Our long-range pilots want an 8 inch FPV quadcopter that goes into a rucksack and can be repaired in a field.
We will supply it built, with camera, motors, propellers and boards. The pilot brings the battery.

1. Size: X layout, 328 mm from motor to motor on the diagonal, to suit our existing flight settings. 8 inch class propellers.
2. Power: three-cell battery, 11.1 V, through an XT60 plug. Each rotor must give 8 N in bursts of 10 s; the rest is hover and cruise.
3. Payload: 350 g on top, made up of a battery and an action camera.
4. Mass without battery and payload: 350 g at most.
5. Packed size: 290 x 290 x 65 mm, with the propellers still on and the battery off.
6. Propellers go on and off by hand, without tools. It must not be possible to lock one on a motor that turns the other way.
7. A broken arm must be changeable with hand tools while the boards stay in place.
8. Boards: standard 30.5 mm square pattern with M3 screws. Pilots must also be able to use the 20 mm pattern with M2 screws.
9. Camera: standard 29 mm width with M2 side screws. The pilot sets its tilt anywhere from level to 50 degrees up.
10. Use: dry weather, landing on grass and gravel. At least 5 mm must stay free under the lowest screw head.
11. Volume: 500 a year.
12. Cost: aim for 220 euros each at the works, without battery, tooling included over three years.
13. We are a small model-aircraft works. We do not work carbon fibre in house, and our moulds do not fill walls under 0.8 mm.

# The design

**What 328 mm and 8 N ask for**

A 328 mm diagonal puts neighbouring motors 232 mm apart. A 211 mm propeller leaves about 21 mm between tips, so I take that size. The parts and leads add up to about 335 g. With 350 g of payload the craft weighs 6.7 N, or 1.7 N a rotor in hover. Four rotors at 8 N give 32 N, nearly five times the weight, and under that thrust the payload presses on its plate with about 16 N.

With blades open the craft sweeps 232 + 211 = 443 mm, far over the packed 290. Folding arms would cure that, but they put four pivots in the stiffest load path. Folding blades put the joint where the blade's own pull straightens it. With rigid arms and the blades folded inward along them, the outline is about 260 mm square.

**Arms that come out alone**

A one-piece cross has the fewest parts, but one broken arm would scrap it and strip the boards. I use four separate arms, 10 x 5 mm in the shank, between a centre plate and a clamp plate of 2 mm each. Two M3 screws hold each arm from below, 20 mm apart along it, in press nuts in the centre plate. The outer screw passes through a closed hole. The inner one also carries the boards, so the arm's root is forked round it. To change an arm, the pilot unplugs and unscrews the motor, cuts the cable tie, removes the outer screw, slackens the inner one and draws the arm out. The roots are mitred and bear on each other, so an arm can't swivel.

Clamp plate and roots also have 4.4 mm passages for the heads of the 20 mm pattern's M2 screws.

At full thrust the lever from the outer screw is 122 mm: 8 x 122 = 980 N mm. At that screw's hole 6.8 mm of width is left, so the stress is 980 / (6.8 x 5² / 6) = 35 MPa. Phenolic laminate carries that about three times over. It costs little, routs in house without tooling, insulates, and doesn't screen the antennas. Aluminium weighs twice as much and stays bent after a crash.

Stiffness is what phenolic gives up. At about 8 GPa a motor would rise 8 x 122³ / (3 x 8,000 x 104) = 6 mm at full thrust. With about 37 g of motor and propeller on 1.4 N/mm, the arm would swing near 30 Hz, where the flight controller is correcting attitude. So arms and plates are T300 carbon-epoxy sheet, cut outside, though that works against the price. At 55 GPa the motor rises 0.85 mm, and on 9.4 N/mm the arm swings near 80 Hz.

Carbon also conducts, and its cut edges chafe leads. The cutter must break the edges, and the battery joints under the speed controller must be coated with silicone, because the centre plate's edge is less than 3 mm from them. Neither is in the model yet. Carbon screens radio too, so both antennas stand 13 mm or more behind the plates; their range past the frame is to be tested.

Four aluminium posts, 35 mm tall, carry the top plate. The board stack ends 8 mm under it, which leaves room for the battery strap. Foam feet 10 mm high are bonded under the arms and keep the screw heads 6.3 mm off the ground.

**A drive built round a hand lock**

A bought motor with a threaded shaft needs a spanner for its propeller nut. I want a lock on the bell itself, so we make the bell, base, flux ring and shaft, and buy the wound stator, magnets and bearings.

At 1,400 rpm per volt the motor gives 6.8 mN m per ampere, so 15 A gives 0.10 N m. I estimate that 8 N needs 12,500 rpm and 0.09 to 0.096 N m. That is close, and the speed takes 8.9 V before any losses, so it counts on a fresh battery. It has to be measured at 11.1 V, and the winding changed if it falls short. The speed controller has 30 A per channel and is limited to 15 A.

Torque goes from magnets to flux ring, bell, coupling and hub, and never through the shaft. Thrust pulls the bell up against a head on the shaft, and a clip under the lower bearing holds the shaft down. Two shielded 683 bearings run on it.

The coupling has three lips. The hub's three lugs enter between them, are pressed down 1.4 mm against a spring, turn 57 degrees and rise behind catches. Drive torque pushes the lugs against closed stops, and the catches hold them when the motor brakes. Half of each lug is cut back to pass a ward in its own coupling. A hub of the other hand lands on the wards.

**Blades that pull 230 N**

A 2.8 g blade with its centre of mass 48 mm out, at 12,500 rpm (1,309 rad/s), pulls 0.0028 x 1,309² x 0.048 = 230 N. A single cheek would leave its pin bending in plastic, so hub and cap hold each pin on both sides of the eye. Each side takes 115 N; in the cap that is 115 / (2.95 x 1.6) = 24 MPa of bearing. The root's moment makes it 25, and 30 in the cheek; a spin test above full speed is due before release. The pin holes are drilled from solid, so no knit line lies behind them. The pin is a steel shoulder rivet, set against its own washer, so the setting force stays out of the nylon. A bowed washer gives the hinge 3 N mm of friction against 1 N mm from the blade's weight, so a folded blade stays put.

Blades, hubs, caps and couplings are moulded in PA6-GF30. That takes seven moulds, spread over 1,500 craft in three years. Our moulds don't fill walls under 0.8 mm, so a blade leaves the mould with a trailing edge of 0.8 mm. Left blunt, that edge would take torque that the motor hardly has to spare. A notched scraper therefore cuts a bevel 0.4 mm wide along it, down to 0.3 mm, on 4,000 blades a year.

**Camera**

The mount slides over the front posts and is trapped under the top plate, so it needs no screws of its own. One a craft doesn't pay for a mould, so it is printed in PETG. Two M2 screws clamp the camera between its cheeks, and it tilts from 11 degrees down to 60 up.

**Wiring and building**

Three twisted leads run along each arm under a tie to a keyed MR30 plug, which pulls out sideways with the stack in place. Speed controller, flight controller and video transmitter stand on the same four screws. Battery leads and both antennas are tied to the rear cross bar, and the XT60 stands free behind the posts.

Assembly starts with nuts, arms and clamp plate, then posts and feet. Motors are built aside and screwed on. The boards follow from the bottom up, then the camera in its mount and the top plate. Propellers lock on last.

**Check against the brief**

1. Size: met, 328 mm diagonal and 211 mm propellers.
2. 11.1 V and XT60: fitted; the plug's rating is open. 8 N a rotor: thrust, torque and heat to be tested. The arms are strong enough (35 of some 500 MPa); their vibration is to be tested, as below.
3. Payload 350 g: to be tested. With 16 N at its middle, the top plate sees about 50 MPa in the two strips beside its arrow-shaped window.
4. Mass: about 335 g against 350, with 320 g of parts and 15 g of leads. That leaves little to spare, so it has to be weighed.
5. Packed: met, about 260 x 260 x 56 mm.
6. Hand lock and keying: met by the geometry; feel and wear to be tested.
7. Arm change: met, with hex key, screwdriver and cutters.
8. Both board patterns: met, M3 at 30.5 mm and M2 at 20 mm.
9. Camera width and tilt: met, a 29 mm bay, 11 degrees down to 60 up.
10. Ground clearance: 6.3 mm with the foam unloaded; its squash, standing and on landing, is to be tested and must stay under 1.3 mm, or the feet grow.
11. Volume: moulds only where pieces repeat; output to be tested.
12. Cost: not costed. A printed mount and bought stators serve it. The carbon cut outside and the work on the blades' bevels go against it, and have to be priced.
13. Works' limits: met. The carbon is cut outside, and the blade leaves the mould with a 0.8 mm trailing edge and has its bevel cut afterwards. Filling, thrust and torque are to be tested with blades made that way.

The arms are still the main weakness. Their 80 Hz is well above the attitude corrections, but the rotors turn at 5,700 rpm in hover, which is 95 Hz, and with only about 150 g of payload hover falls right on 80 Hz. The shank's section must change to take its frequency clear of hover, within the 15 g left. I don't clear the frame for pilots until its vibration has been tested over that range, with balanced rotors.

There is no fuse, so a battery lead crushed in a crash can start a fire, the more easily because the carbon plates conduct. Such craft fly without one, because a fuse that opens in flight drops them. This stays open: the leads need a guard, and the works hasn't yet agreed to fly unfused.

Smaller points, still open: four motors at 15 A and up to 1 A for the boards overrun the XT60's 60 A rating, so its maker must allow 61 A for 10 s or the motors' limit come down; and with the camera tilted up 20 degrees the lens rim stands just ahead of the mount's cheeks, so it wants its cap on the ground, and longer cheeks for landing.

The model that follows shows the blades on the craft with their bevel, and draws them separately as they leave the mould.

design.py (build123d, millimetres) builds the pieces and their assembly, and ends with product, the parts list, where each made piece names the folder of its shop programs. Its other words: bodies: what moves as one, the first standing still; joins: how the copies of a body hold; joints: a tree, each at 0 in the pose drawn; stops: copies that meet at the end of a range; springs: their two ends; cables: drawn only; order: each copy with the way it comes from, and how far; show: about six seconds of the product at work; carries: the load of its use; yearly: how many are made in a year; spec: the ratings, loads, sizes and flows of such a product; drives: what moves each axis; tools: tool points with their payload; balances: it walks, flies, swims or balances. Part 1 of 2:

FILE: design.py
"""8 inch FPV quadcopter on a 328 mm X frame. The camera looks along -y; the propellers are folded."""
import math

from build123d import *


UP = (Align.CENTER, Align.CENTER, Align.MIN)
DOWN = (Align.CENTER, Align.CENTER, Align.MAX)
ALONG = (Align.CENTER, Align.MIN, Align.CENTER)
SIDES = (-1, 1)

# ---- Frame
DIAGONAL = 328
MOTOR_R = DIAGONAL / 2
ARM_ANGLES = (225, 315, 45, 135)
HANDS = (1, -1, 1, -1)  # 1 turns anticlockwise, seen from above; diagonal rotors turn alike
CARBON_SHEET = "T300 carbon-epoxy laminate, 3K twill faces, 0/90 with the fibres along X"  # cut outside; 55 GPa: full thrust lifts a motor 0.85 mm
ARM_T, PLATE_T = 5, 2
ARM_W, PAD_W, GUARD_L = 10, 21, 19.5
ROOT_R, ROOT_PLAY = 3.5, 0.05  # the mitred roots bear on each other
STACK_PITCH, SMALL_PITCH = 30.5, 20  # the standard 30.5 and 20 mm board patterns
STACK_R, SMALL_R = STACK_PITCH / math.sqrt(2), SMALL_PITCH / math.sqrt(2)
M2_HEAD_ROOM = 4.4  # the 20 mm pattern's screws go in from below, through clamp plate and arm
LOBE_R = STACK_R + 20
LOBE_XY, LOBE_D = LOBE_R / math.sqrt(2), 8.6
WAIST_X = 28.8
POST_X, POST_Y, POST_D, POST_L = 16.4, 43.5, 5, 35
POST_THREAD, POST_DRILL = 8, 10
EAR_D = 7.6
M3_HOLE, M2_HOLE, NUT_HOLE = 3.2, 2.2, 4.2
SHAFT_HOLE = 7.5  # room for the motor's clip
TIE_HOLES, TIE_HOLE_D = (8, 38.9), 1.5
SMA_Y, SMA_D = 34, 6.5  # takes an SMA antenna socket, 1/4-36, where the battery leaves room for one
BAR_HOLE_X, BAR_Y = SMALL_PITCH / 2, POST_Y - 0.5  # in the centre plate's cross bars
FOOT_R, FOOT_L, FOOT_H, FOOT_NOTCH = 133, 20, 10, 1.2
TIE_R, TIE_W, TIE_T, TIE_HEAD = 70, 2.5, 1, (4.7, 3.6, 5)
NUT_D, NUT_H, NUT_KNURL = 5.6, 1.5, 4.28  # M3 broaching nut for laminates; its 4.7 knurl is drawn as sunk in the plate

Z_ARM = FOOT_H
Z_CLAMP = Z_ARM - PLATE_T
Z_PAD = Z_ARM + ARM_T
Z_DECK = Z_PAD + PLATE_T
Z_TOP = Z_DECK + POST_L

# HALF is mirrored about the y axis, QUARTER about both axes. The plates' edges run round circles (x, y, radius).
WAIST, LOBE, EAR = (WAIST_X + 80, 0, -80), (LOBE_XY, LOBE_XY, LOBE_D / 2), (POST_X, POST_Y, EAR_D / 2)
DECK_QUARTER = [WAIST, LOBE, (22, 30.6, -1.3), EAR, (10.5, 49.8, -4)]
CLAMP_QUARTER = [WAIST, LOBE, (0, 54, -32)]
TOP_HALF = [(0, -48, -13), (POST_X, -POST_Y, EAR_D / 2), (13.1, -29, 8), (86.8, -1, -70), (13.1, 28, 8), EAR, (0, 57.4, -17.5)]
# Windows are corners (x, y, radius).
TOP_ARROW_HALF = [(0, 23.5, 1), (4.2, -5.5, 3), (10.2, -15.4, 1), (13.3, -10.6, 0.8), (18.6, -33, 0.9), (16.4, -33.4, 0.9),
                  (12, -20.4, 3), (5.7, -14.4, 1.5), (0, -19.4, 2)]
TOP_BAT_HALF = [(0, -26.4, 0.5), (5.8, -20.2, 1.5), (9.8, -24.4, 5), (11, -32.6, 0.8), (0, -29.4, 30)]
TOP_DIAMONDS = [[(12, 39, 0.8), (18, 28.5, 1.5), (16, 23, 0.8), (8, 32, 0.8)], [(-12, 39, 0.8), (-18.2, 28.5, 1.5), (-16.8, 23.6, 0.8), (-9, 33.8, 0.8)]]
TOP_WINDOW = [(-7.6, 33, 0.8), (-4.2, 29, 1.5), (-10.3, -9.8, 0.8), (-14.2, -6.5, 0.8), (-13.8, 8, 40), (-16, 22, 0.8)]
TOP_GILL = [(5.4, 32.4, 0.8), (10, 24.4, 15), (15.4, 20.8, 0.8), (14.8, 17.6, 0.8), (9.4, 21.4, 15), (5.8, 26.4, 0.8)]
TOP_SLOTS = [((6.6, 20), (14.6, 14)), ((7.6, 12.8), (14.2, 9.2)), ((8.5, 6), (14.2, 3.4)), ((9.3, -0.2), (14.2, -1.8))]
TOP_SLOT_H = 3
SIDE_WINDOW_QUARTER = [(18.3, 11.3, 1), (24.4, 17.6, 0.8), (23.2, 0, 80)]
SIDE_SLOT_QUARTER = [(10.7, 4, 0.8), (14.2, 7.4, 0.8)]
BAY_WINDOW_HALF = [(16.3, 22.2, 4), (16, 40.2, 5)]
VENT_WINDOW_HALF = [(6, 12, 1), (11, 17, 1), (11, 19.4, 1)]
CLAMP_HOLE_D = 12
GUARD_WINDOW = [(MOTOR_R + 11.6, -3, 1.1), (MOTOR_R + 16.4, 0, 1.1), (MOTOR_R + 11.6, 3, 1.1)]

# ---- Camera and its mount; heights in the mount count from the deck
SLEEVE_BORE = POST_D + 0.2
BAY_W, CHEEK_T = 29, 3.2  # the bay takes the 29 mm camera size
PIVOT_BACK, PIVOT_H, CAMERA_TILT = 10.5, 13, 18
TILT_DOWN, TILT_UP = 11, 60  # from level, until the camera meets the sill or its cap the top plate
WASHER_D, WASHER_T = 5, 0.5  # DIN 137 M2, pressed flat: it locks the camera screw
CHEEK = [(-2, 0, 0), (4.5, 0, 0), (15.4, 12.6, 3.6), (2, 27.5, 0), (2, POST_L, 0), (-5, POST_L, 0),
         (-13.5, 32, 8), (-10.5, 18, 20), (-2, 6.5, 0)]
SILL_W, SILL_H, CHEEK_EDGE = 4.6, 2.4, 1
CAMERA_W, CAMERA_BACK, CAMERA_FRONT, CAMERA_NOSE = 21, 3.5, 7.5, 11.5
LENS_D, LENS_FRONT, LENS_RING = 16.8, 22, 5
LOCK_RING_D, LOCK_RING_L, LOCK_RING_FLUTES = 15.4, 2, 24
CASE_SEAM, SEAM_W = 1.5, 0.3  # behind the pivot, where the back cover meets the case
LENS_CAP_WALL = 0.8
BRACKET_T = 1.6
BRACKET_SCREW = (-1, 5.6)

# ---- Motor, 2008 size
BELL_D, BELL_TOP_D, RING_BORE = 24, 21.8, 22.4
Z_RING, Z_SEAM, Z_RIM = 3, 13, 17
Z_SPIGOT, Z_POCKET, Z_BOSS, Z_CEILING, Z_RECESS = 10.8, 12, 12.9, 14.1, 15.5
SPIGOT_BORE, BOSS_D, RECESS_D, BELL_BAND = 20.8, 11.6, 20, 1.2
GLUE_GAP = 0.04
LEG_R, LEG_W, LEG_H, LEG_COUNT = 8.75, 4, 3, 3
BASE_BAY, TONGUE_NECK, TONGUE_CORNER = (9.4, 60, -4), (-8.6, 6.35, -2.3), (-8.9, 2.4, 1.5)  # the bay is (radius, angle, hollow)
TAIL_R, WINDOW_W, CHANNEL_W, CHANNEL_H = 6.6, 2, 5.6, 2.1  # the base's tongue pinches the lead sleeve on the arm
TUBE_D, COLLAR_D, TUBE_BORE = 9, 10.6, 6
STATOR_D, STATOR_H, Z_STATOR, TEETH = 20, 8, 4.5, 12  # the winding stands 0.7 clear of the motor screws' tips
Z_TUBE = Z_STATOR + STATOR_H
YOKE_D, TOOTH_W, COIL_BUILD, COIL_R = 11.6, 1.5, 0.8, (6.1, 9)
POLES, MAGNET_W, MAGNET_PLAY, AIR_GAP = 14, 3.8, 0.1, 0.2  # pockets in the spigot space the magnets; putty under the bell balances the rotor
BEARING_D, BEARING_W, RACE_D = 7, 3, 4.3  # 683ZZ
TRACK_D, TRACK_W = 4, 1  # the balls' track in the inner ring; they are drawn as one ring with the outer
SEAT_D = BEARING_D - 0.01
SHAFT_D, SHAFT_ENDS = 3, (-2, 27)
JOURNAL_D, PILOT_D = SHAFT_D - 0.01, SHAFT_D - 0.03  # slip fits in the bearings and in the propeller's hub
BELL_BORE, SHAFT_PRESS, SHAFT_HEAD_D, Z_SHAFT_HEAD = 4, 0.025, 5, 16  # pressed in until its head seats; thrust pulls the bell against the head
SHIM_T, CLIP_T, GROOVE_D, GROOVE_W = 0.3, 0.6, 2.3, 0.65  # groove for DIN 6799 2.3
END_PLAY = 0.1  # from the shaft's own shoulder to its groove; thrust and the magnets' pull both hold the rotor up against the clip
Z_GROOVE = -SHIM_T - CLIP_T - END_PLAY
CAP_SCREW_R, CAP_SCREW_D = 4.3, 1.6
VENT_R, VENT_W, VENT_ARC, VENT_ANGLES = 8.1, 2, 20, range(30, 360, 60)  # 52 mm2, all under the windows of either coupling
BREATHER_ANGLES, BREATHER_D = (60, 120, 240, 300), 1.6

# ---- Twist lock
Z_FLOOR, Z_LUG, Z_LIP, Z_CROWN = 16.4, 17.8, 18.7, 19.6
COUPLING_D, CROWN_D, COUPLING_BORE, LIP_BORE = 21.6, 20.4, 18.2, 14.8
WINDOW_BORE = 2 * VENT_R - VENT_W
LUG_ANGLES, LUG_ARC, LUG_PLAY = (90, 210, 330), 34, 2
STOP_ARC, CATCH_ARC, CATCH_H = 26, 18, 0.65
KEY_ARC, KEY_D, WARD_BORE = LUG_ARC / 2, 16.2, 16.5  # half of each lug is cut back to pass a ward; the other hand's lugs land on the wards
LOCK_PUSH = Z_LUG - Z_FLOOR
LOCK_TURN = 120 - STOP_ARC - LUG_ARC
LOCK_OPEN = LOCK_TURN - 3  # turned so far, the lugs stand in the middle of the gaps
SPRING_D, SPRING_WIRE, SPRING_COILS, SPRING_FREE = SHAFT_HEAD_D, 0.45, 4, 8.8  # 3 N as fitted
SPRING_CUP = SPRING_D + 0.2  # the end coil is bonded in it, and stays when the propeller is off

# ---- Folding propeller, 8.3 x 3 inch: 1.7 N at 5,700 rpm in hover. It comes off by hand
PROP_D, HINGE_R, HUB_W, HUB_WAIST = 211, 9.5, 8.4, 7.6
NECK_D, NECK_BORE, LUG_D = 14.4, 12.4, 17.8
Z_CHEEK, Z_FORK, Z_HUB_CAP, Z_PIN_SHOULDER, Z_HUB_TOP = 21.6, 23.6, 26.8, 28.4, 29.1
PILLAR_L, PILLAR_POCKET = 2 * HINGE_R - HUB_W, (7.6, 1.2)
ROOF_T, EYE_D, EYE_T, EYE_BORE, EYE_RECESS = 1, 8, 3, 3.2, 0.2
Z_BLADE = Z_FORK + EYE_T / 2
# At 12,500 rpm a blade pulls 230 N: with its root moment, 30 MPa of bearing in the cheek and 25 in the cap. The pins' holes are
# drilled from the solid, so that no knit line lies behind them.
PIN_HOLE, PIN_D, PIN_HEAD_D, PIN_HEAD_H = 3, 2.95, 4, 0.5
PIN_TAIL_D, PIN_BORE, PIN_BORE_DEPTH, PIN_SET_D, PIN_SET_H = 2.1, 1.4, 0.3, 3.2, 0.3
RIVET_WASHER_D, RIVET_WASHER_T = 5, 0.3  # ISO 7089 M2: it lies on the pin's shoulder, so that the setting force stays in steel
BOW_D, BOW_T, BOW_FREE = 6, 0.1, 0.65  # presses the eye on the cheek with 2.5 N: 3 N mm of friction, where the blade's weight makes 1
Z_BOW = Z_FORK + EYE_T - EYE_RECESS
BLADE_L, TIP_RAKE = PROP_D / 2 - HINGE_R, 2.5
AFT_T, TRAILING_BEVEL, TRAILING_T = 0.8, 0.4, 0.3  # the section keeps the least wall that fills up to a short bevel, which is cut after moulding
# Clark Y section: share of the chord; height of back and face, as shares of the thickness. The first row is the nose.
CLARK_Y = [(0, 0.3, 0.3), (0.025, 0.56, 0.13), (0.1, 0.82, 0.04), (0.3, 1, 0), (0.5, 0.9, 0), (0.7, 0.63, 0), (1, 0, 0)]
# Station from the hinge; leading and trailing edge across it; height of the flat face's line at each; thickness.
BLADE_ROWS = [(4.5, 3.3, -3.3, -0.8, -1, 2.1), (9, 5.3, -5.6, -0.3, -3, 2.1), (13.5, 7.2, -8.5, 0.4, -5, 2.1),
              (18, 8.4, -11.5, 0.7, -6.8, 2), (22.5, 8.5, -13, 0.7, -7.5, 1.9), (28, 8.4, -12.6, 0.7, -6.7, 1.8),
              (36, 8.1, -11.8, 0.7, -5.3, 1.6), (48, 7.7, -10.6, 0.6, -3.7, 1.4), (64, 7.2, -9.1, 0.5, -2.3, 1.2),
              (80, 6.7, -7.6, 0.4, -1.5, 1.1), (BLADE_L, 6.2, -6, 0.4, -1, 1)]
BLADE_ROOT = [(-EYE_D / 2, -EYE_D / 2, EYE_D / 2), (5.5, -EYE_D / 2, 4), (14.5, -0.5, 1.8), (5.5, EYE_D / 2, 4),
              (-EYE_D / 2, EYE_D / 2, EYE_D / 2)]
FOLD = 92.9  # either way from open, until the root meets the hub's pillar

# ---- Electrics that the builder adds
BOARD_T, ESC_W, FC_W, VTX_W, PAD_T = 1.6, 39, 37, 36, 0.3
DAMPER_D, DAMPER_H, SPACER_H, GROMMET_H, GROMMET_HOLE = 6, 3, 5, 1, 4
Z_DAMPER = Z_DECK + NUT_H
Z_ESC = Z_DAMPER + DAMPER_H
Z_SPACER = Z_ESC + BOARD_T
Z_GROMMET = Z_SPACER + SPACER_H
Z_FC = Z_GROMMET + GROMMET_H
Z_UPPER_SPACER = Z_FC + BOARD_T + GROMMET_H
Z_VTX = Z_UPPER_SPACER + SPACER_H
Z_STACK_NUT = Z_VTX + BOARD_T
TAB_W, TAB_Y, BATTERY_PAD, CAPACITOR_AT = 33, 29, (5, 25), (12, 24.5)
SHIELD_H, SINK_W, SINK_BASE, SINK_H, FIN_T, FIN_COUNT = 1.2, 22, 1.2, 4.5, 1, 6  # with the board, 35 cm2: 35 K warm in still air
TAPE, PROCESSOR, RX_BOARD = (11, 8, 1), (0, 1, 10, 10, 1.4), (11, 8, 1.5)
Z_RX = Z_FC + BOARD_T + PROCESSOR[4] + TAPE[2]
VIDEO_JACK, RADIO_JACK, JACK_H = (-9, 16.5), (3.5, 2.5), 1.2  # U.FL antenna sockets, on their boards
HARNESS_WAYS, SIGNAL_WAYS, SOCKET_L, SOCKET_H, CAMERA_SOCKET_Z = 8, 4, 4.2, 2.9, 5.5  # JST SH, 1 mm pitch
PLUG_L, PLUG_H, PLUG_IN, PLUG_GRIP = 5, 1.9, 3, 0.04
MR30, MR30_NOSE, MR30_PITCH, MR30_AT = (11.8, 8, 5.2), 5, 3.5, (24, 6.1)  # the motors' plugs; their backs stand clear of the boards
XT60, XT60_PITCH, XT60_CUP, XT60_AT = (15.5, 8.1, 15.5), 7.2, 4, (0, 56, 33)  # it stands free behind the posts, its mouth above the blades
POWER_D, SIGNAL_D, HARNESS_D = 3.4, 1.2, 0.8
TAIL_TIE_W, TAIL_TIE_T, TAIL_TIE_HEAD, TAIL_TIE_BITE = 1.8, 0.8, (3.6, 3.6, 2.8), 0.2
STALK_D, STALK_START = 3, -3  # the antennas' stalks, from the tail tie; both antennas lie 9 mm or more under the blades
VIDEO_X, VIDEO_STALK, VIDEO_HEAD = -5, 28, (10, 14)
RADIO_STALK, RADIO_SPAN, RADIO_D = 19, 48, 2.4
WIRE_D, TWIST, TWIST_R = 1.5, 24, (136, 60)
ROUND_THE_NUT = [(56, 0.5, 0), (52, 1.6, 0.5), (48, 3, 1.4), (44, 4.2, 2.1), (40, 5.6, 3), (36.6, 7.6, 4.6)]  # along the arm, aside, up
SLEEVE_R, SLEEVE_L, SLEEVE_H = 145, 11, 2.2


def chain(arcs):
    """A face whose edge runs through arcs (start, middle, end), with a straight line from each to the next."""
    edges = []
    for (start, middle, end), following in zip(arcs, arcs[1:] + arcs[:1]):
        if (end - start).length > 1e-6:
            edges.append(Edge.make_three_point_arc(start, middle, end))
        if (following[0] - end).length > 1e-6:
            edges.append(Edge.make_line(end, following[0]))
    face = Face(Wire(edges))
    return face if face.normal_at().Z > 0 else -face


def outline(corners):
    """A face through corners (x, y, radius); two roundings that would overlap share their side."""
    points, count = [Vector(x, y) for x, y, _ in corners], len(corners)
    ways = [((points[k - 1] - p).normalized(), (points[(k + 1) % count] - p).normalized()) for k, p in enumerate(points)]
    halves = [math.radians(back.get_angle(on)) / 2 for back, on in ways]
    wanted = [corner[2] / math.tan(half) for corner, half in zip(corners, halves)]
    arcs = []
    for k, (p, (back, on), half) in enumerate(zip(points, ways, halves)):
        leg = wanted[k] * min(1, *[(points[n] - p).length / (wanted[k] + wanted[n] + 1e-9) for n in (k - 1, (k + 1) % count)])
        arcs.append((p + back * leg, p + (back + on).normalized() * leg * (1 - math.sin(half)) / math.cos(half), p + on * leg))
    return chain(arcs)


def belt(circles):
    """A face whose edge runs anticlockwise round circles (x, y, radius) like a belt; a negative radius is a hollow."""
    def heading(a, b):
        return math.atan2(b[1] - a[1], b[0] - a[0]) + math.asin((a[2] - b[2]) / math.dist(a[:2], b[:2]))
    arcs = []
    for k, (x, y, r) in enumerate(circles):
        come, go = heading(circles[k - 1], circles[k]), heading(circles[k], circles[(k + 1) % len(circles)])
        sweep = (go - come) % math.copysign(math.tau, r)
        arcs.append(tuple(Vector(x + r * math.sin(t), y - r * math.cos(t)) for t in (come, come + sweep / 2, go)))
    return chain(arcs)


def both_sides(half):
    return half + [(-x, y, r) for x, y, r in reversed(half) if x]


def both_ends(half):
    return half + [(x, -y, r) for x, y, r in reversed(half) if y]


def four_ways(quarter):
    return both_sides([(x, -y, r) for x, y, r in reversed(quarter) if y] + quarter)


def flipped(corners, sx=1, sy=1):
    return [(sx * x, sy * y, r) for x, y, r in corners]


def polar(radius, angle):
    return radius * math.cos(math.radians(angle)), radius * math.sin(math.radians(angle))


def square(x, y):
    return [(-x, -y), (x, -y), (x, y), (-x, y)]


def turned(*profile):
    """A solid of revolution about z from corners (diameter, z)."""
    with BuildPart(mode=Mode.PRIVATE) as part:
        with BuildSketch(Plane.XZ):
            Polygon(*[(d / 2, z) for d, z in profile], align=None)
        revolve(axis=Axis.Z)
    return part.part


def sector(bore, outside, start, arc, bottom, top):
    """Part of a ring, from the angle start over arc."""
    with BuildPart(mode=Mode.PRIVATE) as part:
        with BuildSketch(Plane.XZ.rotated((0, 0, start))):
            with Locations(((bore + outside) / 4, (bottom + top) / 2)):
                Rectangle((outside - bore) / 2, top - bottom)
        revolve(axis=Axis.Z, revolution_arc=arc)
    return part.part


# ======================================================================== frame

def make_arm():
    half = [(ROOT_R, ROOT_R - ROOT_PLAY, 0), (ARM_W / 2 + ROOT_PLAY, ARM_W / 2, 0), (MOTOR_R - 14, ARM_W / 2, 12),
            (MOTOR_R - 5.5, PAD_W / 2 + 0.3, 7), (MOTOR_R + 3.5, PAD_W / 2, 14), (MOTOR_R + GUARD_L + 1.4, 0, 1.8)]
    with BuildPart() as arm:
        with BuildSketch():
            add(outline(both_ends(half)))
            add(outline(GUARD_WINDOW), mode=Mode.SUBTRACT)
            with Locations((LOBE_R, 0)):
                Circle(M3_HOLE / 2, mode=Mode.SUBTRACT)
            # The forked root draws off the slackened stack screw, so an arm is changed with the boards in place
            SlotCenterPoint((0, 0), (STACK_R, 0), M3_HOLE, mode=Mode.SUBTRACT)
            SlotCenterPoint((0, 0), (SMALL_R, 0), M2_HEAD_ROOM, mode=Mode.SUBTRACT)
            with Locations((MOTOR_R, 0)):
                Circle(SHAFT_HOLE / 2, mode=Mode.SUBTRACT)
                with PolarLocations(LEG_R, LEG_COUNT):
                    Circle(M2_HOLE / 2, mode=Mode.SUBTRACT)
        extrude(amount=ARM_T)
    return arm.part


def side_windows():
    return [outline(flipped(both_ends(SIDE_WINDOW_QUARTER), sx=side)) for side in SIDES]


def make_centre_plate():
    with BuildPart() as plate:
        with BuildSketch():
            add(belt(four_ways(DECK_QUARTER)))
            add(side_windows(), mode=Mode.SUBTRACT)
            for side in SIDES:
                add(outline(flipped(both_ends(SIDE_SLOT_QUARTER), sx=side)), mode=Mode.SUBTRACT)
                add(outline(flipped(both_sides(BAY_WINDOW_HALF), sy=side)), mode=Mode.SUBTRACT)
                add(outline(flipped(both_sides(VENT_WINDOW_HALF), sy=side)), mode=Mode.SUBTRACT)
            with Locations(*square(LOBE_XY, LOBE_XY), *square(STACK_PITCH / 2, STACK_PITCH / 2)):
                Circle(NUT_HOLE / 2, mode=Mode.SUBTRACT)
            with Locations(*square(POST_X, POST_Y)):
                Circle(M3_HOLE / 2, mode=Mode.SUBTRACT)
            with Locations(*square(SMALL_PITCH / 2, SMALL_PITCH / 2), *square(BAR_HOLE_X, BAR_Y)):
                Circle(M2_HOLE / 2, mode=Mode.SUBTRACT)
        extrude(amount=PLATE_T)
    return plate.part


def make_clamp_plate():
    with BuildPart() as plate:
        with BuildSketch():
            add(belt(four_ways(CLAMP_QUARTER)))
            add(side_windows(), mode=Mode.SUBTRACT)
            Circle(CLAMP_HOLE_D / 2, mode=Mode.SUBTRACT)
            with Locations(*square(SMALL_PITCH / 2, SMALL_PITCH / 2)):
                Circle(M2_HEAD_ROOM / 2, mode=Mode.SUBTRACT)
            with Locations(*square(LOBE_XY, LOBE_XY), *square(STACK_PITCH / 2, STACK_PITCH / 2)):
                Circle(M3_HOLE / 2, mode=Mode.SUBTRACT)
        extrude(amount=PLATE_T)
    return plate.part


def make_top_plate():
    """The pilot's battery lies on it, held by its own strap round the waist; 8 mm stay free underneath for the strap."""
    h = TOP_SLOT_H / 2
    slots = [[(x0, y0 + h, 0.8), (x1, y1 + h, 0.8), (x1, y1 - h, 0.8), (x0 + 0.4, y0 - h, 0.8)] for (x0, y0), (x1, y1) in TOP_SLOTS]
    windows = [both_sides(TOP_ARROW_HALF), both_sides(TOP_BAT_HALF), *TOP_DIAMONDS, TOP_WINDOW, TOP_GILL, *slots]
    with BuildPart() as plate:
        with BuildSketch():
            add(belt(both_sides(TOP_HALF)))
            for window in windows:
                add(outline(window), mode=Mode.SUBTRACT)
            with Locations(*square(POST_X, POST_Y)):
                Circle(M3_HOLE / 2, mode=Mode.SUBTRACT)
            with Locations((0, SMA_Y)):
                Circle(SMA_D / 2, mode=Mode.SUBTRACT)
            with Locations(*[(side * TIE_HOLES[0], TIE_HOLES[1]) for side in SIDES]):
                Circle(TIE_HOLE_D / 2, mode=Mode.SUBTRACT)
        extrude(amount=PLATE_T)
    return plate.part


def make_post():
    with BuildPart() as post:
        Cylinder(POST_D / 2, POST_L, align=UP)
        chamfer(post.edges().filter_by(GeomType.CIRCLE), 0.2)
        for end in (Plane.XY, Plane((0, 0, POST_L), z_dir=(0, 0, -1))):  # M3, with the tap drill's run-on
            add(end * turned((0, 0), (3, 0), (3, POST_THREAD), (2.5, POST_THREAD), (2.5, POST_DRILL), (0, POST_DRILL + 0.75)), mode=Mode.SUBTRACT)
    return post.part


def foot_corners():
    return both_sides([(FOOT_L / 2, FOOT_H, 0), (FOOT_L / 2, 0, 1.2), (FOOT_L / 4 + 0.4, 0, 1), (FOOT_L / 4 - 0.8, FOOT_NOTCH, 1)])


def make_foot():
    with BuildPart() as foot:
        with BuildSketch(Plane.XZ):
            add(outline(foot_corners()))
        extrude(amount=ARM_W / 2, both=True)
    return foot.part


def make_camera_mount():
    """Two sleeves for the front posts, a sill between them, and on each a cheek: camera ear behind, lens guard in front."""
    with BuildPart() as mount:
        with BuildSketch(*[Plane.YZ.offset(side * (BAY_W + CHEEK_T) / 2) for side in SIDES]):
            add(outline(CHEEK))
            with Locations((PIVOT_BACK, PIVOT_H)):
                Circle(M2_HOLE / 2, mode=Mode.SUBTRACT)
        extrude(amount=CHEEK_T / 2, both=True)
        fillet([edge for edge in mount.edges() if edge.center().Y < -EAR_D / 2 and not Axis.X.is_parallel(Axis((0, 0, 0), edge % 0.5))], CHEEK_EDGE)
        with Locations(*[(side * POST_X, 0) for side in SIDES]):
            Cylinder(EAR_D / 2, POST_L, align=UP)
        Box(2 * POST_X, SILL_W, SILL_H, align=UP)
        with Locations(*[(side * POST_X, 0) for side in SIDES]):
            Cylinder(SLEEVE_BORE / 2, POST_L, align=UP, mode=Mode.SUBTRACT)
    return mount.part


# ======================================================================== motor

def base_circles():
    """Round the foot of the motor base: three legs, and between the inner two the tongue over the leads."""
    legs = [(*polar(LEG_R, 360 * k / LEG_COUNT), LEG_W / 2) for k in range(2)]
    return both_ends([legs[0], (*polar(*BASE_BAY[:2]), BASE_BAY[2]), legs[1], TONGUE_NECK, TONGUE_CORNER])


def make_motor_base():
    with BuildPart() as base:
        extrude(belt(base_circles()), LEG_H)
        tube = TUBE_D - GLUE_GAP
        add(turned((0, LEG_H), (COLLAR_D, LEG_H), (COLLAR_D, Z_STATOR), (tube, Z_STATOR), (tube, Z_TUBE - 0.2), (tube - 0.4, Z_TUBE), (0, Z_TUBE)))
        add(turned((0, 0), (SEAT_D + 0.4, 0), (SEAT_D, 0.2), (SEAT_D, BEARING_W), (TUBE_BORE, BEARING_W),  # seats for 683 bearings, a light press
                   (TUBE_BORE, Z_TUBE - BEARING_W), (SEAT_D, Z_TUBE - BEARING_W), (SEAT_D, Z_TUBE - 0.2),
                   (SEAT_D + 0.4, Z_TUBE), (0, Z_TUBE)), mode=Mode.SUBTRACT)
        with PolarLocations(LEG_R, LEG_COUNT):  # M2
            Cylinder(1, LEG_H, align=UP, mode=Mode.SUBTRACT)
        with BuildSketch():  # window for the winding's tails
            with Locations((-TAIL_R, 0)):
                SlotOverall(CHANNEL_W, WINDOW_W, rotation=90)
        extrude(amount=LEG_H, mode=Mode.SUBTRACT)
        with Locations((-TAIL_R, 0)):
            Box(LEG_R, CHANNEL_W, CHANNEL_H, align=(Align.MAX, Align.CENTER, Align.MIN), mode=Mode.SUBTRACT)
    return base.part


def make_bell_top():
    spigot = RING_BORE - GLUE_GAP
    with BuildPart() as bell:
        add(turned((BELL_BORE + 0.4, Z_RECESS), (BELL_BORE, Z_RECESS - 0.2), (BELL_BORE, Z_BOSS), (BOSS_D, Z_BOSS),
                   (BOSS_D, Z_CEILING), (SPIGOT_BORE, Z_CEILING), (SPIGOT_BORE, Z_SPIGOT), (spigot, Z_SPIGOT), (spigot, Z_SEAM),
                   (BELL_D - 0.4, Z_SEAM), (BELL_D, Z_SEAM + 0.2), (BELL_D, Z_SEAM + BELL_BAND), (BELL_TOP_D, Z_RIM), (RECESS_D, Z_RIM),
                   (RECESS_D, Z_RECESS)))
        with BuildSketch(Plane.XY.offset(Z_CEILING)):
            for angle in VENT_ANGLES:
                SlotArc(Edge.make_circle(VENT_R, start_angle=angle - VENT_ARC / 2, end_angle=angle + VENT_ARC / 2), VENT_W)
        extrude(amount=Z_RECESS - Z_CEILING, mode=Mode.SUBTRACT)
        with Locations((0, 0, Z_SPIGOT)):
            with PolarLocations(SPIGOT_BORE / 2, POLES):  # a pocket for the end of each magnet
                Box(2, MAGNET_W + MAGNET_PLAY, Z_POCKET - Z_SPIGOT, align=UP, mode=Mode.SUBTRACT)
            with PolarLocations(CAP_SCREW_R, 2):  # M1.6
                Cylinder(CAP_SCREW_D / 2, Z_RIM - Z_SPIGOT, align=UP, mode=Mode.SUBTRACT)
            with Locations(*[polar(CAP_SCREW_R, a) for a in BREATHER_ANGLES]):
                Cylinder(BREATHER_D / 2, Z_RIM - Z_SPIGOT, align=UP, mode=Mode.SUBTRACT)
    return bell.part


def make_flux_ring():
    with BuildPart() as ring:
        add(turned((RING_BORE, Z_RING), (BELL_D, Z_RING), (BELL_D, Z_SEAM - 0.2), (BELL_D - 0.4, Z_SEAM), (RING_BORE + 0.4, Z_SEAM), (RING_BORE, Z_SEAM - 0.2)))
    return ring.part


def make_motor_shaft():
    """From below: clip groove, journal, the shoulder that stands on the upper bearing, the bell's seat, head, and the propeller's pilot."""
    (low, high), seat = SHAFT_ENDS, BELL_BORE + SHAFT_PRESS
    with BuildPart() as shaft:
        add(turned((0, low), (JOURNAL_D - 0.6, low), (JOURNAL_D, low + 0.3), (JOURNAL_D, Z_GROOVE), (GROOVE_D, Z_GROOVE),
                   (GROOVE_D, Z_GROOVE + GROOVE_W), (JOURNAL_D, Z_GROOVE + GROOVE_W), (JOURNAL_D, Z_TUBE), (seat - 0.2, Z_TUBE), (seat, Z_BOSS),
                   (seat, Z_RECESS), (SHAFT_HEAD_D, Z_RECESS), (SHAFT_HEAD_D, Z_SHAFT_HEAD), (PILOT_D, Z_SHAFT_HEAD),
                   (PILOT_D, high - 0.4), (PILOT_D - 0.8, high), (0, high)))
    return shaft.part


def make_stator_stack():
    with BuildPart() as stack:
        with BuildSketch(Plane.XY.offset(Z_STATOR)):
            Circle(STATOR_D / 2)
            Circle(STATOR_D / 2 - 0.7, mode=Mode.SUBTRACT)
            with PolarLocations(STATOR_D / 2, TEETH, start_angle=180 / TEETH):
                Rectangle(3, 1.2, mode=Mode.SUBTRACT)
            with PolarLocations(7.5, TEETH):
                Rectangle(4.2, TOOTH_W)
            Circle(YOKE_D / 2)
            Circle(TUBE_D / 2, mode=Mode.SUBTRACT)
        extrude(amount=STATOR_H)
        add(turned((0, Z_STATOR), (TUBE_D + 0.4, Z_STATOR), (0, Z_STATOR + TUBE_D / 2 + 0.2)), mode=Mode.SUBTRACT)  # lead-in
    return stack.part


def make_winding():
    inner, outer = COIL_R
    with BuildPart() as winding:
        with BuildSketch(*[Plane.YZ.rotated((0, 0, 360 * k / TEETH)).offset(inner) for k in range(TEETH)]):
            with Locations((0, Z_STATOR + STATOR_H / 2)):
                RectangleRounded(TOOTH_W + 1.5, STATOR_H + 2 * COIL_BUILD, 1)
                Rectangle(TOOTH_W, STATOR_H, mode=Mode.SUBTRACT)
        extrude(amount=outer - inner)
        add(turned((2 * inner - 0.4, Z_STATOR - 0.7), (2 * inner + 1, Z_STATOR - 0.7), (2 * inner + 1, Z_STATOR - 0.2), (2 * inner - 0.4, Z_STATOR - 0.2)))  # the links from coil to coil
        with BuildSketch(Plane.XY.offset(Z_STATOR - 0.6)):  # its sleeved tails, spliced to the three leads
            with Locations((-TAIL_R, 0)):
                SlotOverall(CHANNEL_W - 0.8, WINDOW_W - 0.6, rotation=90)
        extrude(amount=1 - Z_STATOR)
    return winding.part


def make_magnet():
    with BuildPart() as magnet:
        with BuildSketch(Plane.XY.offset(Z_POCKET)):
            Circle((RING_BORE - GLUE_GAP) / 2)
            Circle(STATOR_D / 2 + AIR_GAP, mode=Mode.SUBTRACT)
            Rectangle(RING_BORE, MAGNET_W, align=(Align.MIN, Align.CENTER), mode=Mode.INTERSECT)
        extrude(amount=-STATOR_H)
    return magnet.part


def ball_track(play):
    """Corners round the bearing's inner ring, from below."""
    low, high = (BEARING_W - TRACK_W + play) / 2, (BEARING_W + TRACK_W - play) / 2
    return [(RACE_D + play, low), (TRACK_D + play, low), (TRACK_D + play, high), (RACE_D + play, high)]


def make_inner_ring():
    with BuildPart() as ring:
        add(turned((SHAFT_D, 0), (RACE_D, 0), *ball_track(0), (RACE_D, BEARING_W), (SHAFT_D, BEARING_W)))
    return ring.part


def make_outer_ring():
    with BuildPart() as ring:
        add(turned((5.7, 0), (BEARING_D - 0.3, 0), (BEARING_D, 0.15), (BEARING_D, BEARING_W - 0.15), (BEARING_D - 0.3, BEARING_W), (5.7, BEARING_W),
                   (5.7, BEARING_W - 0.3), (RACE_D + 0.1, BEARING_W - 0.3), *ball_track(0.1)[::-1], (RACE_D + 0.1, 0.3), (5.7, 0.3)))
    return ring.part


def make_shim():
    with BuildPart() as shim:
        Cylinder(2.4, SHIM_T, align=DOWN)
        Hole(SHAFT_D / 2 + 0.05)
    return shim.part


def make_clip():
    with BuildPart() as clip:
        with BuildSketch():
            Circle(3)
            Circle(GROOVE_D / 2, mode=Mode.SUBTRACT)
            Polygon((0, -0.97), (1, -0.97), (3, -1.6), (3, 1.6), (1, 0.97), (0, 0.97), align=None, mode=Mode.SUBTRACT)
        extrude(amount=CLIP_T)
    return clip.part


# ======================================================================== twist lock and propeller

def lock_steps():
    """Round the coupling from one stop to the next, as (bore, start, arc, underside): stop, lip, catch and ward."""
    arcs = (STOP_ARC, LUG_ARC + LUG_PLAY, CATCH_ARC, KEY_ARC)
    steps = zip((LIP_BORE, LIP_BORE, LIP_BORE, WARD_BORE), arcs, (Z_FLOOR, Z_LIP, Z_LIP - CATCH_H, Z_LIP - CATCH_H))
    return [(bore, lug - LUG_ARC / 2 - STOP_ARC + sum(arcs[:k]), arc, z) for k, (bore, arc, z) in enumerate(steps) for lug in LUG_ANGLES]


def make_coupling_ccw():
    """Each of the hub's lugs lies under a lip, between the stop that drives it and a catch that it must be pressed down to pass.
    Beyond the catch a ward narrows half of the gap by which the lug comes in."""
    with BuildPart() as coupling:
        add(turned((SPRING_CUP, Z_RECESS), (RECESS_D - 0.2, Z_RECESS), (RECESS_D - 0.2, Z_RIM), (COUPLING_D, Z_RIM), (COUPLING_D - 0.3, Z_LIP),
                   (CROWN_D, Z_CROWN), (COUPLING_BORE, Z_CROWN), (COUPLING_BORE, Z_FLOOR), (SPRING_CUP, Z_FLOOR)))
        for lug in LUG_ANGLES:  # the floor's windows vent the motor, and let the mould's core through to the lips
            add(sector(WINDOW_BORE, COUPLING_BORE, lug - LUG_ARC / 2, 120 - STOP_ARC, Z_RECESS, Z_FLOOR), mode=Mode.SUBTRACT)
        for bore, start, arc, underside in lock_steps():
            add(sector(bore, COUPLING_BORE + 0.4, start, arc, underside, Z_CROWN))
        with Locations((0, 0, Z_RECESS)):
            with PolarLocations(CAP_SCREW_R, 2):
                Cylinder(CAP_SCREW_D / 2 + 0.1, Z_FLOOR - Z_RECESS, align=UP, mode=Mode.SUBTRACT)
            with Locations(*[polar(CAP_SCREW_R, a) for a in BREATHER_ANGLES]):
                Cylinder(BREATHER_D / 2, Z_FLOOR - Z_RECESS, align=UP, mode=Mode.SUBTRACT)
    return coupling.part


def make_coupling_cw():
    with BuildPart() as coupling:
        add(make_coupling_ccw())
        mirror(about=Plane.YZ, mode=Mode.REPLACE)
    return coupling.part


def make_lock_spring():
    with BuildPart() as spring:
        Cylinder(SPRING_D / 2, Z_CHEEK - Z_SHAFT_HEAD, align=UP)
        Hole(SPRING_D / 2 - SPRING_WIRE)
    return spring.part


def hub_outline():
    """Two round ends, blended into a narrower middle."""
    return belt(four_ways([(HINGE_R, 0, HUB_W / 2), (PILLAR_L / 2 - 1, HUB_WAIST / 2 + 8, -8)]))


def make_hub_ccw():
    with BuildPart() as hub:
        add(turned((NECK_BORE, Z_LUG), (NECK_D, Z_LUG), (NECK_D, Z_CHEEK + ROOF_T - 0.4), (NECK_D - 0.8, Z_CHEEK + ROOF_T),
                   (0, Z_CHEEK + ROOF_T), (0, Z_CHEEK), (NECK_BORE - 0.2, Z_CHEEK)))
        for lug in LUG_ANGLES:
            add(sector(NECK_D - 0.4, KEY_D, lug - LUG_ARC / 2, LUG_ARC, Z_LUG, Z_LIP))
            add(sector(NECK_D - 0.4, LUG_D, lug - LUG_ARC / 2 + KEY_ARC, LUG_ARC - KEY_ARC, Z_LUG, Z_LIP))
        with BuildSketch(Plane.XY.offset(Z_CHEEK)):
            add(hub_outline())
        extrude(amount=Z_FORK - Z_CHEEK)
        with BuildSketch(Plane.XY.offset(Z_FORK)):  # the pillar carries the cap and stops the folding blades; its sides are cored
            Rectangle(PILLAR_L, HUB_WAIST)
            with Locations(*[(0, side * HUB_WAIST / 2) for side in SIDES]):
                RectangleRounded(PILLAR_POCKET[0], 2 * PILLAR_POCKET[1], 0.8, mode=Mode.SUBTRACT)
        extrude(amount=Z_HUB_CAP - Z_FORK, taper=1)
        add(turned((0, Z_CHEEK), (SHAFT_D + 0.4, Z_CHEEK), (SHAFT_D, Z_CHEEK + 0.2), (SHAFT_D, Z_HUB_CAP), (0, Z_HUB_CAP)), mode=Mode.SUBTRACT)
        with Locations(*[(side * HINGE_R, 0, Z_CHEEK) for side in SIDES]):
            Cylinder(PIN_HOLE / 2, Z_FORK - Z_CHEEK, align=UP, mode=Mode.SUBTRACT)
    return hub.part


def make_hub_cw():
    with BuildPart() as hub:
        add(make_hub_ccw())
        mirror(about=Plane.YZ, mode=Mode.REPLACE)
    return hub.part


def make_hub_cap():
    with BuildPart() as cap:
        with BuildSketch(Plane.XY.offset(Z_HUB_CAP)):
            add(hub_outline())
        extrude(amount=Z_HUB_TOP - Z_HUB_CAP)
        fillet(cap.faces().sort_by(Axis.Z)[-1].edges(), 0.5)
        with Locations((0, 0, Z_HUB_TOP)):
            Hole(M3_HOLE / 2)
            with Locations(*[(side * HINGE_R, 0) for side in SIDES]):
                CounterBoreHole(PIN_HOLE / 2, RIVET_WASHER_D / 2 + 0.1, Z_HUB_TOP - Z_PIN_SHOULDER)
    return cap.part


def rivet(*end):
    """The semi-tubular shoulder rivet, head down, with these corners at the end of its hollow tail."""
    head, floor = Z_CHEEK - PIN_HEAD_H, Z_PIN_SHOULDER - PIN_BORE_DEPTH
    return turned((0, head), (PIN_HEAD_D, head), (PIN_HEAD_D, Z_CHEEK), (PIN_D, Z_CHEEK), (PIN_D, Z_PIN_SHOULDER - 0.2), (PIN_D - 0.1, Z_PIN_SHOULDER),
                  (PIN_TAIL_D, Z_PIN_SHOULDER), *end, (PIN_BORE, floor), (0, floor - 0.3 * PIN_BORE))


def make_pivot_pin():
    """As set: the tail is rolled over onto its washer."""
    washer = Z_PIN_SHOULDER + RIVET_WASHER_T
    rim = washer + PIN_SET_H
    with BuildPart() as pin:
        add(rivet((PIN_TAIL_D, washer), (PIN_SET_D, washer), (PIN_SET_D, rim), (PIN_BORE, rim)))
        fillet(pin.edges().filter_by(GeomType.CIRCLE).group_by(Axis.Z)[-1], PIN_SET_H - 0.1)
    return pin.part


def aerofoil(station, lead, trail, z_lead, z_trail, thick, edge):
    """A section across the blade: one curve over the back, round the nose and along the face, and a bevel from each side to the trailing edge."""
    def at(share, rise):
        return Vector(station, lead + share * (trail - lead), z_lead + share * (z_trail - z_lead) + rise)
    curved = 1 - TRAILING_BEVEL / (lead - trail)
    back = [(-math.sqrt(share), at(share * curved, thick * high + AFT_T / 2 * share ** 3)) for share, high, _ in reversed(CLARK_Y)]
    face = [(math.sqrt(share), at(share * curved, thick * low - AFT_T / 2 * share ** 3)) for share, _, low in CLARK_Y[1:]]
    parameters, points = zip(*back, *face)
    tail = [points[-1], at(1, -edge / 2), at(1, edge / 2), points[0]]
    return Face(Wire([Edge.make_spline(list(points), parameters=list(parameters)), *map(Edge.make_line, tail, tail[1:])]))


def make_blade_ccw(edge=TRAILING_T):
    lead, trail = BLADE_ROWS[-1][1:3]
    with BuildPart() as blade:
        loft([aerofoil(*row, edge) for row in BLADE_ROWS])
        with BuildSketch():
            add(outline(BLADE_ROOT))
        extrude(amount=EYE_T / 2, both=True)
        with BuildSketch():
            Circle(EYE_BORE / 2)
            Polygon((BLADE_L - TIP_RAKE, trail - 1), (BLADE_L + 1, trail - 1), (BLADE_L + 1, lead - 1.5), (BLADE_L, lead - 1.5), align=None)
        extrude(amount=EYE_T, both=True, mode=Mode.SUBTRACT)
        with Locations((0, 0, EYE_T / 2)):
            Cylinder(BOW_D / 2 + 0.1, EYE_RECESS, align=DOWN, mode=Mode.SUBTRACT)
    return blade.part


def make_blade_cw(edge=TRAILING_T):
    with BuildPart() as blade:
        add(make_blade_ccw(edge))
        mirror(about=Plane.XZ, mode=Mode.REPLACE)
    return blade.part


def make_moulded_blades():
    """Both hands as they leave the mould, for the toolmaker: the trailing edge is still square and AFT_T thick."""
    return make_blade_ccw(AFT_T), make_blade_cw(AFT_T)


# ======================================================================== bought: fasteners

def screw(d, length, head, recess):
    """A screw with the head's profile above z = 0, and a sketch for its drive."""
    top = max(z for _, z in head)
    with BuildPart(mode=Mode.PRIVATE) as part:
        add(turned((0, -length), (0.77 * d, -length), (d, 0.12 * d - length), (d, 0), *head, (0, top)))
        extrude(Plane.XY.offset(top) * recess, -0.6 * top, mode=Mode.SUBTRACT)
    return part.part


def make_button_screw(length):
    return screw(3, length, [(5.7, 0), (5.7, 0.25), (5.2, 0.7), (4.3, 1.2), (2.8, 1.65)], RegularPolygon(1, 6, major_radius=False))


def make_pan_screw(d, length):
    cross = Rectangle(1.05 * d, 0.25 * d) + Rectangle(0.25 * d, 1.05 * d)
    return screw(d, length, [(2 * d, 0), (2 * d, 0.35 * d), (1.7 * d, 0.62 * d), (1.2 * d, 0.8 * d)], cross)


def make_cap_screw(length):
    return screw(2, length, [(3.8, 0), (3.8, 1.8), (3.5, 2)], RegularPolygon(0.75, 6, major_radius=False))


def make_press_nut():
    with BuildPart() as nut:
        add(turned((3, -NUT_H), (NUT_KNURL, -NUT_H), (NUT_KNURL, 0), (NUT_D, 0), (NUT_D, NUT_H - 0.2), (NUT_D - 0.4, NUT_H), (3, NUT_H)))
    return nut.part


def make_stack_nut():
    with BuildPart() as nut:
        with BuildSketch():
            RegularPolygon(2.75, 6, major_radius=False)
            Circle(1.5, mode=Mode.SUBTRACT)
        extrude(amount=2.4)
        add(turned((3, 2.4), (5.2, 2.4), (5.2, 3.6), (4.4, 4), (3, 4)))  # collar with the nylon insert
    return nut.part


def make_washer(outside, thick):
    with BuildPart() as washer:
        Cylinder(outside / 2, thick, align=UP)
        Hole(M2_HOLE / 2)
    return washer.part


def make_blade_washer():
    """A bowed spring washer, pressed down from BOW_FREE to its working height."""
    rise = Z_HUB_CAP - Z_BOW - BOW_T
    radius = (BOW_D ** 2 / 4 + rise ** 2) / (2 * rise)
    with BuildPart() as washer:
        with BuildSketch(Plane.XZ):
            with Locations((0, rise - radius)):
                Circle(radius + BOW_T)
                Circle(radius, mode=Mode.SUBTRACT)
        extrude(amount=BOW_D, both=True)
        Cylinder(BOW_D / 2, BOW_FREE, align=UP, mode=Mode.INTERSECT)
        Hole(EYE_BORE / 2)
    return washer.part


def make_cable_tie():
    """Drawn round the arm and the three leads; z = 0 is the arm's underside."""
    def loop(out):
        return both_sides([(ARM_W / 2 + out, -out, out), (ARM_W / 2 + out, ARM_T + 0.4 * out, out), (1.2 + 0.4 * out, ARM_T + 3.4 + out, 1.5 + out)])
    with BuildPart() as tie:
        with BuildSketch(Plane.YZ):
            add(outline(loop(TIE_T)))
            add(outline(loop(0)), mode=Mode.SUBTRACT)
        extrude(amount=TIE_W / 2, both=True)
        with BuildSketch(Plane.YZ):
            with Locations(((ARM_W + TIE_HEAD[1]) / 2 + 0.1, 1)):
                RectangleRounded(*TIE_HEAD[1:], 0.7)
        extrude(amount=TIE_HEAD[0] / 2, both=True)
    return tie.part


def make_tail_tie():
    """Through the two holes of the rear cross bar, round the battery leads and both antennas' stalks; z = 0 is the bar's underside."""
    edge, stalk = BAR_HOLE_X - TAIL_TIE_T, STALK_D / 2 - TAIL_TIE_BITE  # pulled tight, it bites into the stalks' jackets
    held = [(edge, 0, 0.2), (edge, PLATE_T, 0.2), *[(side * POWER_D / 2, PLATE_T + POWER_D / 2, POWER_D / 2) for side in (1, -1)],
            (VIDEO_X, PLATE_T + STALK_D / 2, stalk), (-edge, PLATE_T, 0.2), (-edge, 0, 0.2), (0, -STALK_D / 2, stalk)]
    with BuildPart() as tie:
        with BuildSketch(Plane.XZ):
            add(belt([(x, z, r + TAIL_TIE_T) for x, z, r in held]))
            add(belt(held), mode=Mode.SUBTRACT)
        extrude(amount=TAIL_TIE_W / 2, both=True)
        with Locations((BAR_HOLE_X + 0.5, 0, -0.2)):
            Box(*TAIL_TIE_HEAD, align=DOWN)
    return tie.part


def make_lead_sleeve():
    with BuildPart() as sleeve:
        with BuildSketch(Plane.YZ):
            with Locations((0, SLEEVE_H / 2)):
                SlotCenterToCenter(2 * WIRE_D + 0.1, SLEEVE_H)
                SlotCenterToCenter(2 * WIRE_D + 0.1, WIRE_D + 0.1, mode=Mode.SUBTRACT)
        extrude(amount=SLEEVE_L)
    return sleeve.part


# ======================================================================== bought: camera; the origin is its pivot

def along_lens(*profile):
    return Plane.XZ * turned(*profile)

def make_camera_case():
    with BuildPart() as case:
        with BuildSketch(Plane.XZ.offset(-CAMERA_BACK)):
            RectangleRounded(CAMERA_W, CAMERA_W, 1.8)
        extrude(amount=CAMERA_BACK + CAMERA_FRONT)
        chamfer(case.faces().sort_by(Axis.Y)[0].edges(), 1.2)
        add(along_lens((0, CAMERA_FRONT), (18, CAMERA_FRONT), (17.4, CAMERA_NOSE - 1), (16, CAMERA_NOSE), (0, CAMERA_NOSE)))
        add(along_lens((0, 3), (12, 3), (12, CAMERA_NOSE), (0, CAMERA_NOSE)), mode=Mode.SUBTRACT)  # M12 lens mount
        add(CAMERA_PLUG * make_lead_plug(SIGNAL_WAYS, grip=0), mode=Mode.SUBTRACT)  # the socket for its lead
        with BuildSketch(Plane.XZ.offset(-CASE_SEAM)):
            Rectangle(CAMERA_W + 1, CAMERA_W + 1)
            RectangleRounded(CAMERA_W - 2 * SEAM_W, CAMERA_W - 2 * SEAM_W, 1.8 - SEAM_W, mode=Mode.SUBTRACT)
        extrude(amount=SEAM_W / 2, both=True, mode=Mode.SUBTRACT)
        with BuildSketch(*[Plane.YZ.offset(side * CAMERA_W / 2) for side in SIDES]):
            with Locations(BRACKET_SCREW):
                Circle(1)
        extrude(amount=3.2, both=True, mode=Mode.SUBTRACT)
    return case.part


def make_lens():
    ring, barrel = LENS_FRONT - LENS_RING, CAMERA_NOSE + LOCK_RING_L
    with BuildPart() as lens:
        add(along_lens((0, 4), (12, 4), (12, CAMERA_NOSE), (LOCK_RING_D, CAMERA_NOSE), (LOCK_RING_D, barrel), (13.6, barrel), (13.6, ring - 1.5),
                       (LENS_D, ring), (LENS_D, LENS_FRONT - 0.4), (LENS_D - 0.8, LENS_FRONT), (14, LENS_FRONT), (12.4, LENS_FRONT - 1.2),
                       (7, LENS_FRONT - 0.4), (0, LENS_FRONT - 0.1)))
        with BuildSketch(Plane.XZ.offset(CAMERA_NOSE)):
            with PolarLocations(LOCK_RING_D / 2, LOCK_RING_FLUTES):
                Circle(0.45)
        extrude(amount=LOCK_RING_L, mode=Mode.SUBTRACT)
    return lens.part


def make_lens_cap():
    outside, front, back = LENS_D + 2 * LENS_CAP_WALL, LENS_FRONT + LENS_CAP_WALL, LENS_FRONT - 3.5
    with BuildPart() as cap:
        add(along_lens((LENS_D, back), (outside, back), (outside, front - 0.4), (outside - 0.8, front), (0, front), (0, LENS_FRONT), (LENS_D, LENS_FRONT)))
    return cap.part


def make_camera_bracket():
    """The stirrup that widens the camera to the 29 mm bay."""
    with BuildPart() as bracket:
        with BuildSketch(Plane.XZ.offset(-2.5)):
            with Locations((0, -1.6)):
                RectangleRounded(CAMERA_W + 2 * BRACKET_T, CAMERA_W - 1, 1)
            Rectangle(CAMERA_W, CAMERA_W, mode=Mode.SUBTRACT)
        extrude(amount=8.5)
        for side in SIDES:
            with BuildSketch(Plane.YZ.offset(side * CAMERA_W / 2)):
                Circle(2.6)
            extrude(amount=side * (BAY_W - CAMERA_W) / 2)
        with BuildSketch(Plane.YZ):
            Circle(1)
            with Locations(BRACKET_SCREW):
                Circle(M2_HOLE / 2)
        extrude(amount=BAY_W / 2, both=True, mode=Mode.SUBTRACT)
    return bracket.part


# ======================================================================== bought: boards

def components(chips, z):
    """Boxes (x, y, length, width, height) that stand on z; a negative height hangs under it."""
    return [Pos(x, y, z + h / 2) * Box(a, b, abs(h), mode=Mode.PRIVATE) for x, y, a, b, h in chips]


def make_lead_plug(ways, grip=PLUG_GRIP):
    """Keyed by a rib on its back, with ears to pull it by; the origin is the middle of the face that the wires leave, and it plugs in along +y."""
    with BuildPart(mode=Mode.PRIVATE) as plug:
        Box(ways + 2, 0.8, PLUG_H, align=ALONG)
        Box(ways + 0.6 + grip, PLUG_L, PLUG_H, align=ALONG)
        with Locations((0, 0, PLUG_H / 2)):
            Box(2, PLUG_L, 0.4, align=ALONG)
    return plug.part


def lead_socket(ways):
    """Round the nose of a lead plug."""
    with BuildPart(mode=Mode.PRIVATE) as socket:
        with Locations((0, PLUG_L - PLUG_IN, 0)):
            Box(ways + 2, SOCKET_L, SOCKET_H, align=ALONG)
        add(make_lead_plug(ways, grip=0), mode=Mode.SUBTRACT)
    return socket.part


def bevelled(width, height, bevel):
    """The section of a power plug, which two bevels key."""
    x, y = width / 2, height / 2
    return outline([(-x, -y, 0.5), (x - bevel, -y, 0), (x, bevel - y, 0), (x, y - bevel, 0), (x - bevel, y, 0), (-x, y, 0.5)])


def make_motor_plug(grip=PLUG_GRIP):
    """MR30, three poles; it lies like a lead plug."""
    width, length, height = MR30
    with BuildPart(mode=Mode.PRIVATE) as plug:
        extrude(Plane.XZ * bevelled(width, height - 0.4, 1), -length)
        extrude(Plane.XZ.offset(-length) * bevelled(width - 1.4 + grip, height - 1.4, 1), -MR30_NOSE)
    return plug.part


def motor_socket():
    with BuildPart(mode=Mode.PRIVATE) as socket:
        with Locations((0, MR30[1], 0)):
            Box(MR30[0], MR30_NOSE + 2, MR30[2], align=ALONG)
        add(make_motor_plug(grip=0), mode=Mode.SUBTRACT)
    return socket.part


def stack_board(width, hole):
    with BuildSketch(mode=Mode.PRIVATE) as board:
        RectangleRounded(width, width, 3)
        with Locations(*STACK):
            Circle(hole / 2, mode=Mode.SUBTRACT)
    return board.sketch


def make_speed_controller():
    switches = [(x, y, 3.3, 3.3, -1) for x in (-12.5, -8, -3.5, 3.5, 8, 12.5) for y in (-8.7, -2.9, 2.9, 8.7)]
    pads = [(side * BATTERY_PAD[0], BATTERY_PAD[1], 5, 6, -PAD_T) for side in SIDES]
    drivers = [(x, y, size, size, 0.9) for size, reach in ((4, 4), (3, 11)) for x, y in square(4, reach)]
    with BuildPart() as board:
        with BuildSketch():
            add(stack_board(ESC_W, M3_HOLE))
            with Locations((0, TAB_Y)):  # tab for the battery leads, capacitor and harness
                RectangleRounded(TAB_W, TAB_Y - ESC_W / 2 + 2, 2, align=(Align.CENTER, Align.MAX))
        extrude(amount=BOARD_T)
        add(components([*drivers, (0, 18, 6.3, 3.2, 0.8)], BOARD_T))
        add(components([*switches, *pads], 0))
        add([place * motor_socket() for place in MOTOR_PLUGS])
        add(ESC_HARNESS * lead_socket(HARNESS_WAYS))
    return board.part


def make_flight_controller():
    chips = [PROCESSOR, (0, -9, 3, 3, 0.9), (9.5, -3, 6, 5, 1.6), (-9, 8, 4, 4, 2), (8, -10, 2.5, 2, 1), (-15, 0, 7.3, 9, 3.2)]
    with BuildPart() as board:
        extrude(stack_board(FC_W, GROMMET_HOLE), BOARD_T)
        add(components(chips, BOARD_T))
        add(components([(-17, 0, 6, 8.3, 2.5)], BOARD_T + 0.35), mode=Mode.SUBTRACT)  # USB-C socket
        add(FC_HARNESS * lead_socket(HARNESS_WAYS))
        add([place * lead_socket(SIGNAL_WAYS) for place in (FC_CAMERA, FC_VIDEO, FC_RADIO)])
    return board.part


def make_video_transmitter():
    with BuildPart() as board:
        extrude(stack_board(VTX_W, M3_HOLE), BOARD_T)
        add(components([(0, 0, SINK_W - 2, SINK_W - 2, SHIELD_H), (*VIDEO_JACK, 2, 2, JACK_H)], BOARD_T))
        add(VTX_SOCKET * lead_socket(SIGNAL_WAYS))
    return board.part


def make_heat_sink():
    """It comes bonded on the transmitter's shield with thermal adhesive; its fins lie along the line of flight."""
    with BuildPart() as sink:
        Box(SINK_W, SINK_W, SINK_BASE, align=UP)
        with GridLocations((SINK_W - FIN_T) / (FIN_COUNT - 1), 0, FIN_COUNT, 1):
            Box(FIN_T, SINK_W, SINK_H, align=UP)
    return sink.part


def make_receiver():
    with BuildPart() as board:
        Box(*RX_BOARD, align=UP)
        add(components([(-1.5, -1, 4, 4, 0.9), (*RADIO_JACK, 2, 2, JACK_H)], RX_BOARD[2]))
    return board.part


def make_video_antenna():
    """A stiff stalk along +y, and the radiator in its cap."""
    d, length = VIDEO_HEAD
    with BuildPart() as antenna:
        add(Rot(-90, 0, 0) * turned((0, STALK_START), (STALK_D, STALK_START), (STALK_D, VIDEO_STALK - 3), (d, VIDEO_STALK),
                                    (d, VIDEO_STALK + length), (0, VIDEO_STALK + length)))
        fillet(antenna.edges().filter_by(GeomType.CIRCLE).sort_by(Axis.Y)[-1], 2)
    return antenna.part


def make_radio_antenna():
    """A T dipole, its stalk along +y."""
    with BuildPart() as antenna:
        with BuildSketch(Plane.XZ.offset(-STALK_START)):
            Circle(STALK_D / 2)
        extrude(amount=STALK_START - RADIO_STALK)
        with Locations((0, RADIO_STALK)):
            Cylinder(RADIO_D / 2, RADIO_SPAN, rotation=(0, 90, 0))
            Box(8, 5, STALK_D + 0.6)
    return antenna.part


def make_board_tape():
    with BuildPart() as tape:
        Box(*TAPE, align=DOWN)
    return tape.part


def make_battery_plug():
    """XT60, mouth up, over the sleeved solder cups of its two leads."""
    width, depth, length = XT60
    with BuildPart() as plug:
        extrude(Plane.XY.offset(XT60_CUP) * bevelled(width, depth, 2.4), length)
        extrude(Plane.XY.offset(XT60_CUP + length) * bevelled(width - 1.6, depth - 1.6, 2), -7.5, mode=Mode.SUBTRACT)
        with Locations(*[(side * XT60_PITCH / 2, 0) for side in SIDES]):
            Cylinder(2.4, XT60_CUP, align=UP)
            Cylinder(1.75, XT60_CUP + length - 1, align=UP)
    return plug.part


def make_capacitor():
    with BuildPart() as can:
        Cylinder(4, 12, align=UP)
        fillet(can.edges().filter_by(GeomType.CIRCLE), 0.6)
    return can.part


def make_sleeve(height):
    with BuildPart() as sleeve:
        Cylinder(DAMPER_D / 2, height, align=UP)
        Hole(M3_HOLE / 2)
    return sleeve.part


def make_grommet():
    top = 2 * GROMMET_H + BOARD_T
    with BuildPart() as grommet:
        add(turned((3, 0), (DAMPER_D, 0), (DAMPER_D, GROMMET_H), (GROMMET_HOLE, GROMMET_H), (GROMMET_HOLE, top - GROMMET_H),
                   (DAMPER_D, top - GROMMET_H), (DAMPER_D, top), (3, top)))
    return grommet.part


# ======================================================================== places

def at_edge(angle, edge, aside=0):
    """Where a lead plug lies on a board: at the front edge, turned by angle about the board's middle."""
    return Rot(0, 0, angle) * Pos(aside, PLUG_IN - PLUG_L - edge, BOARD_T + SOCKET_H / 2)
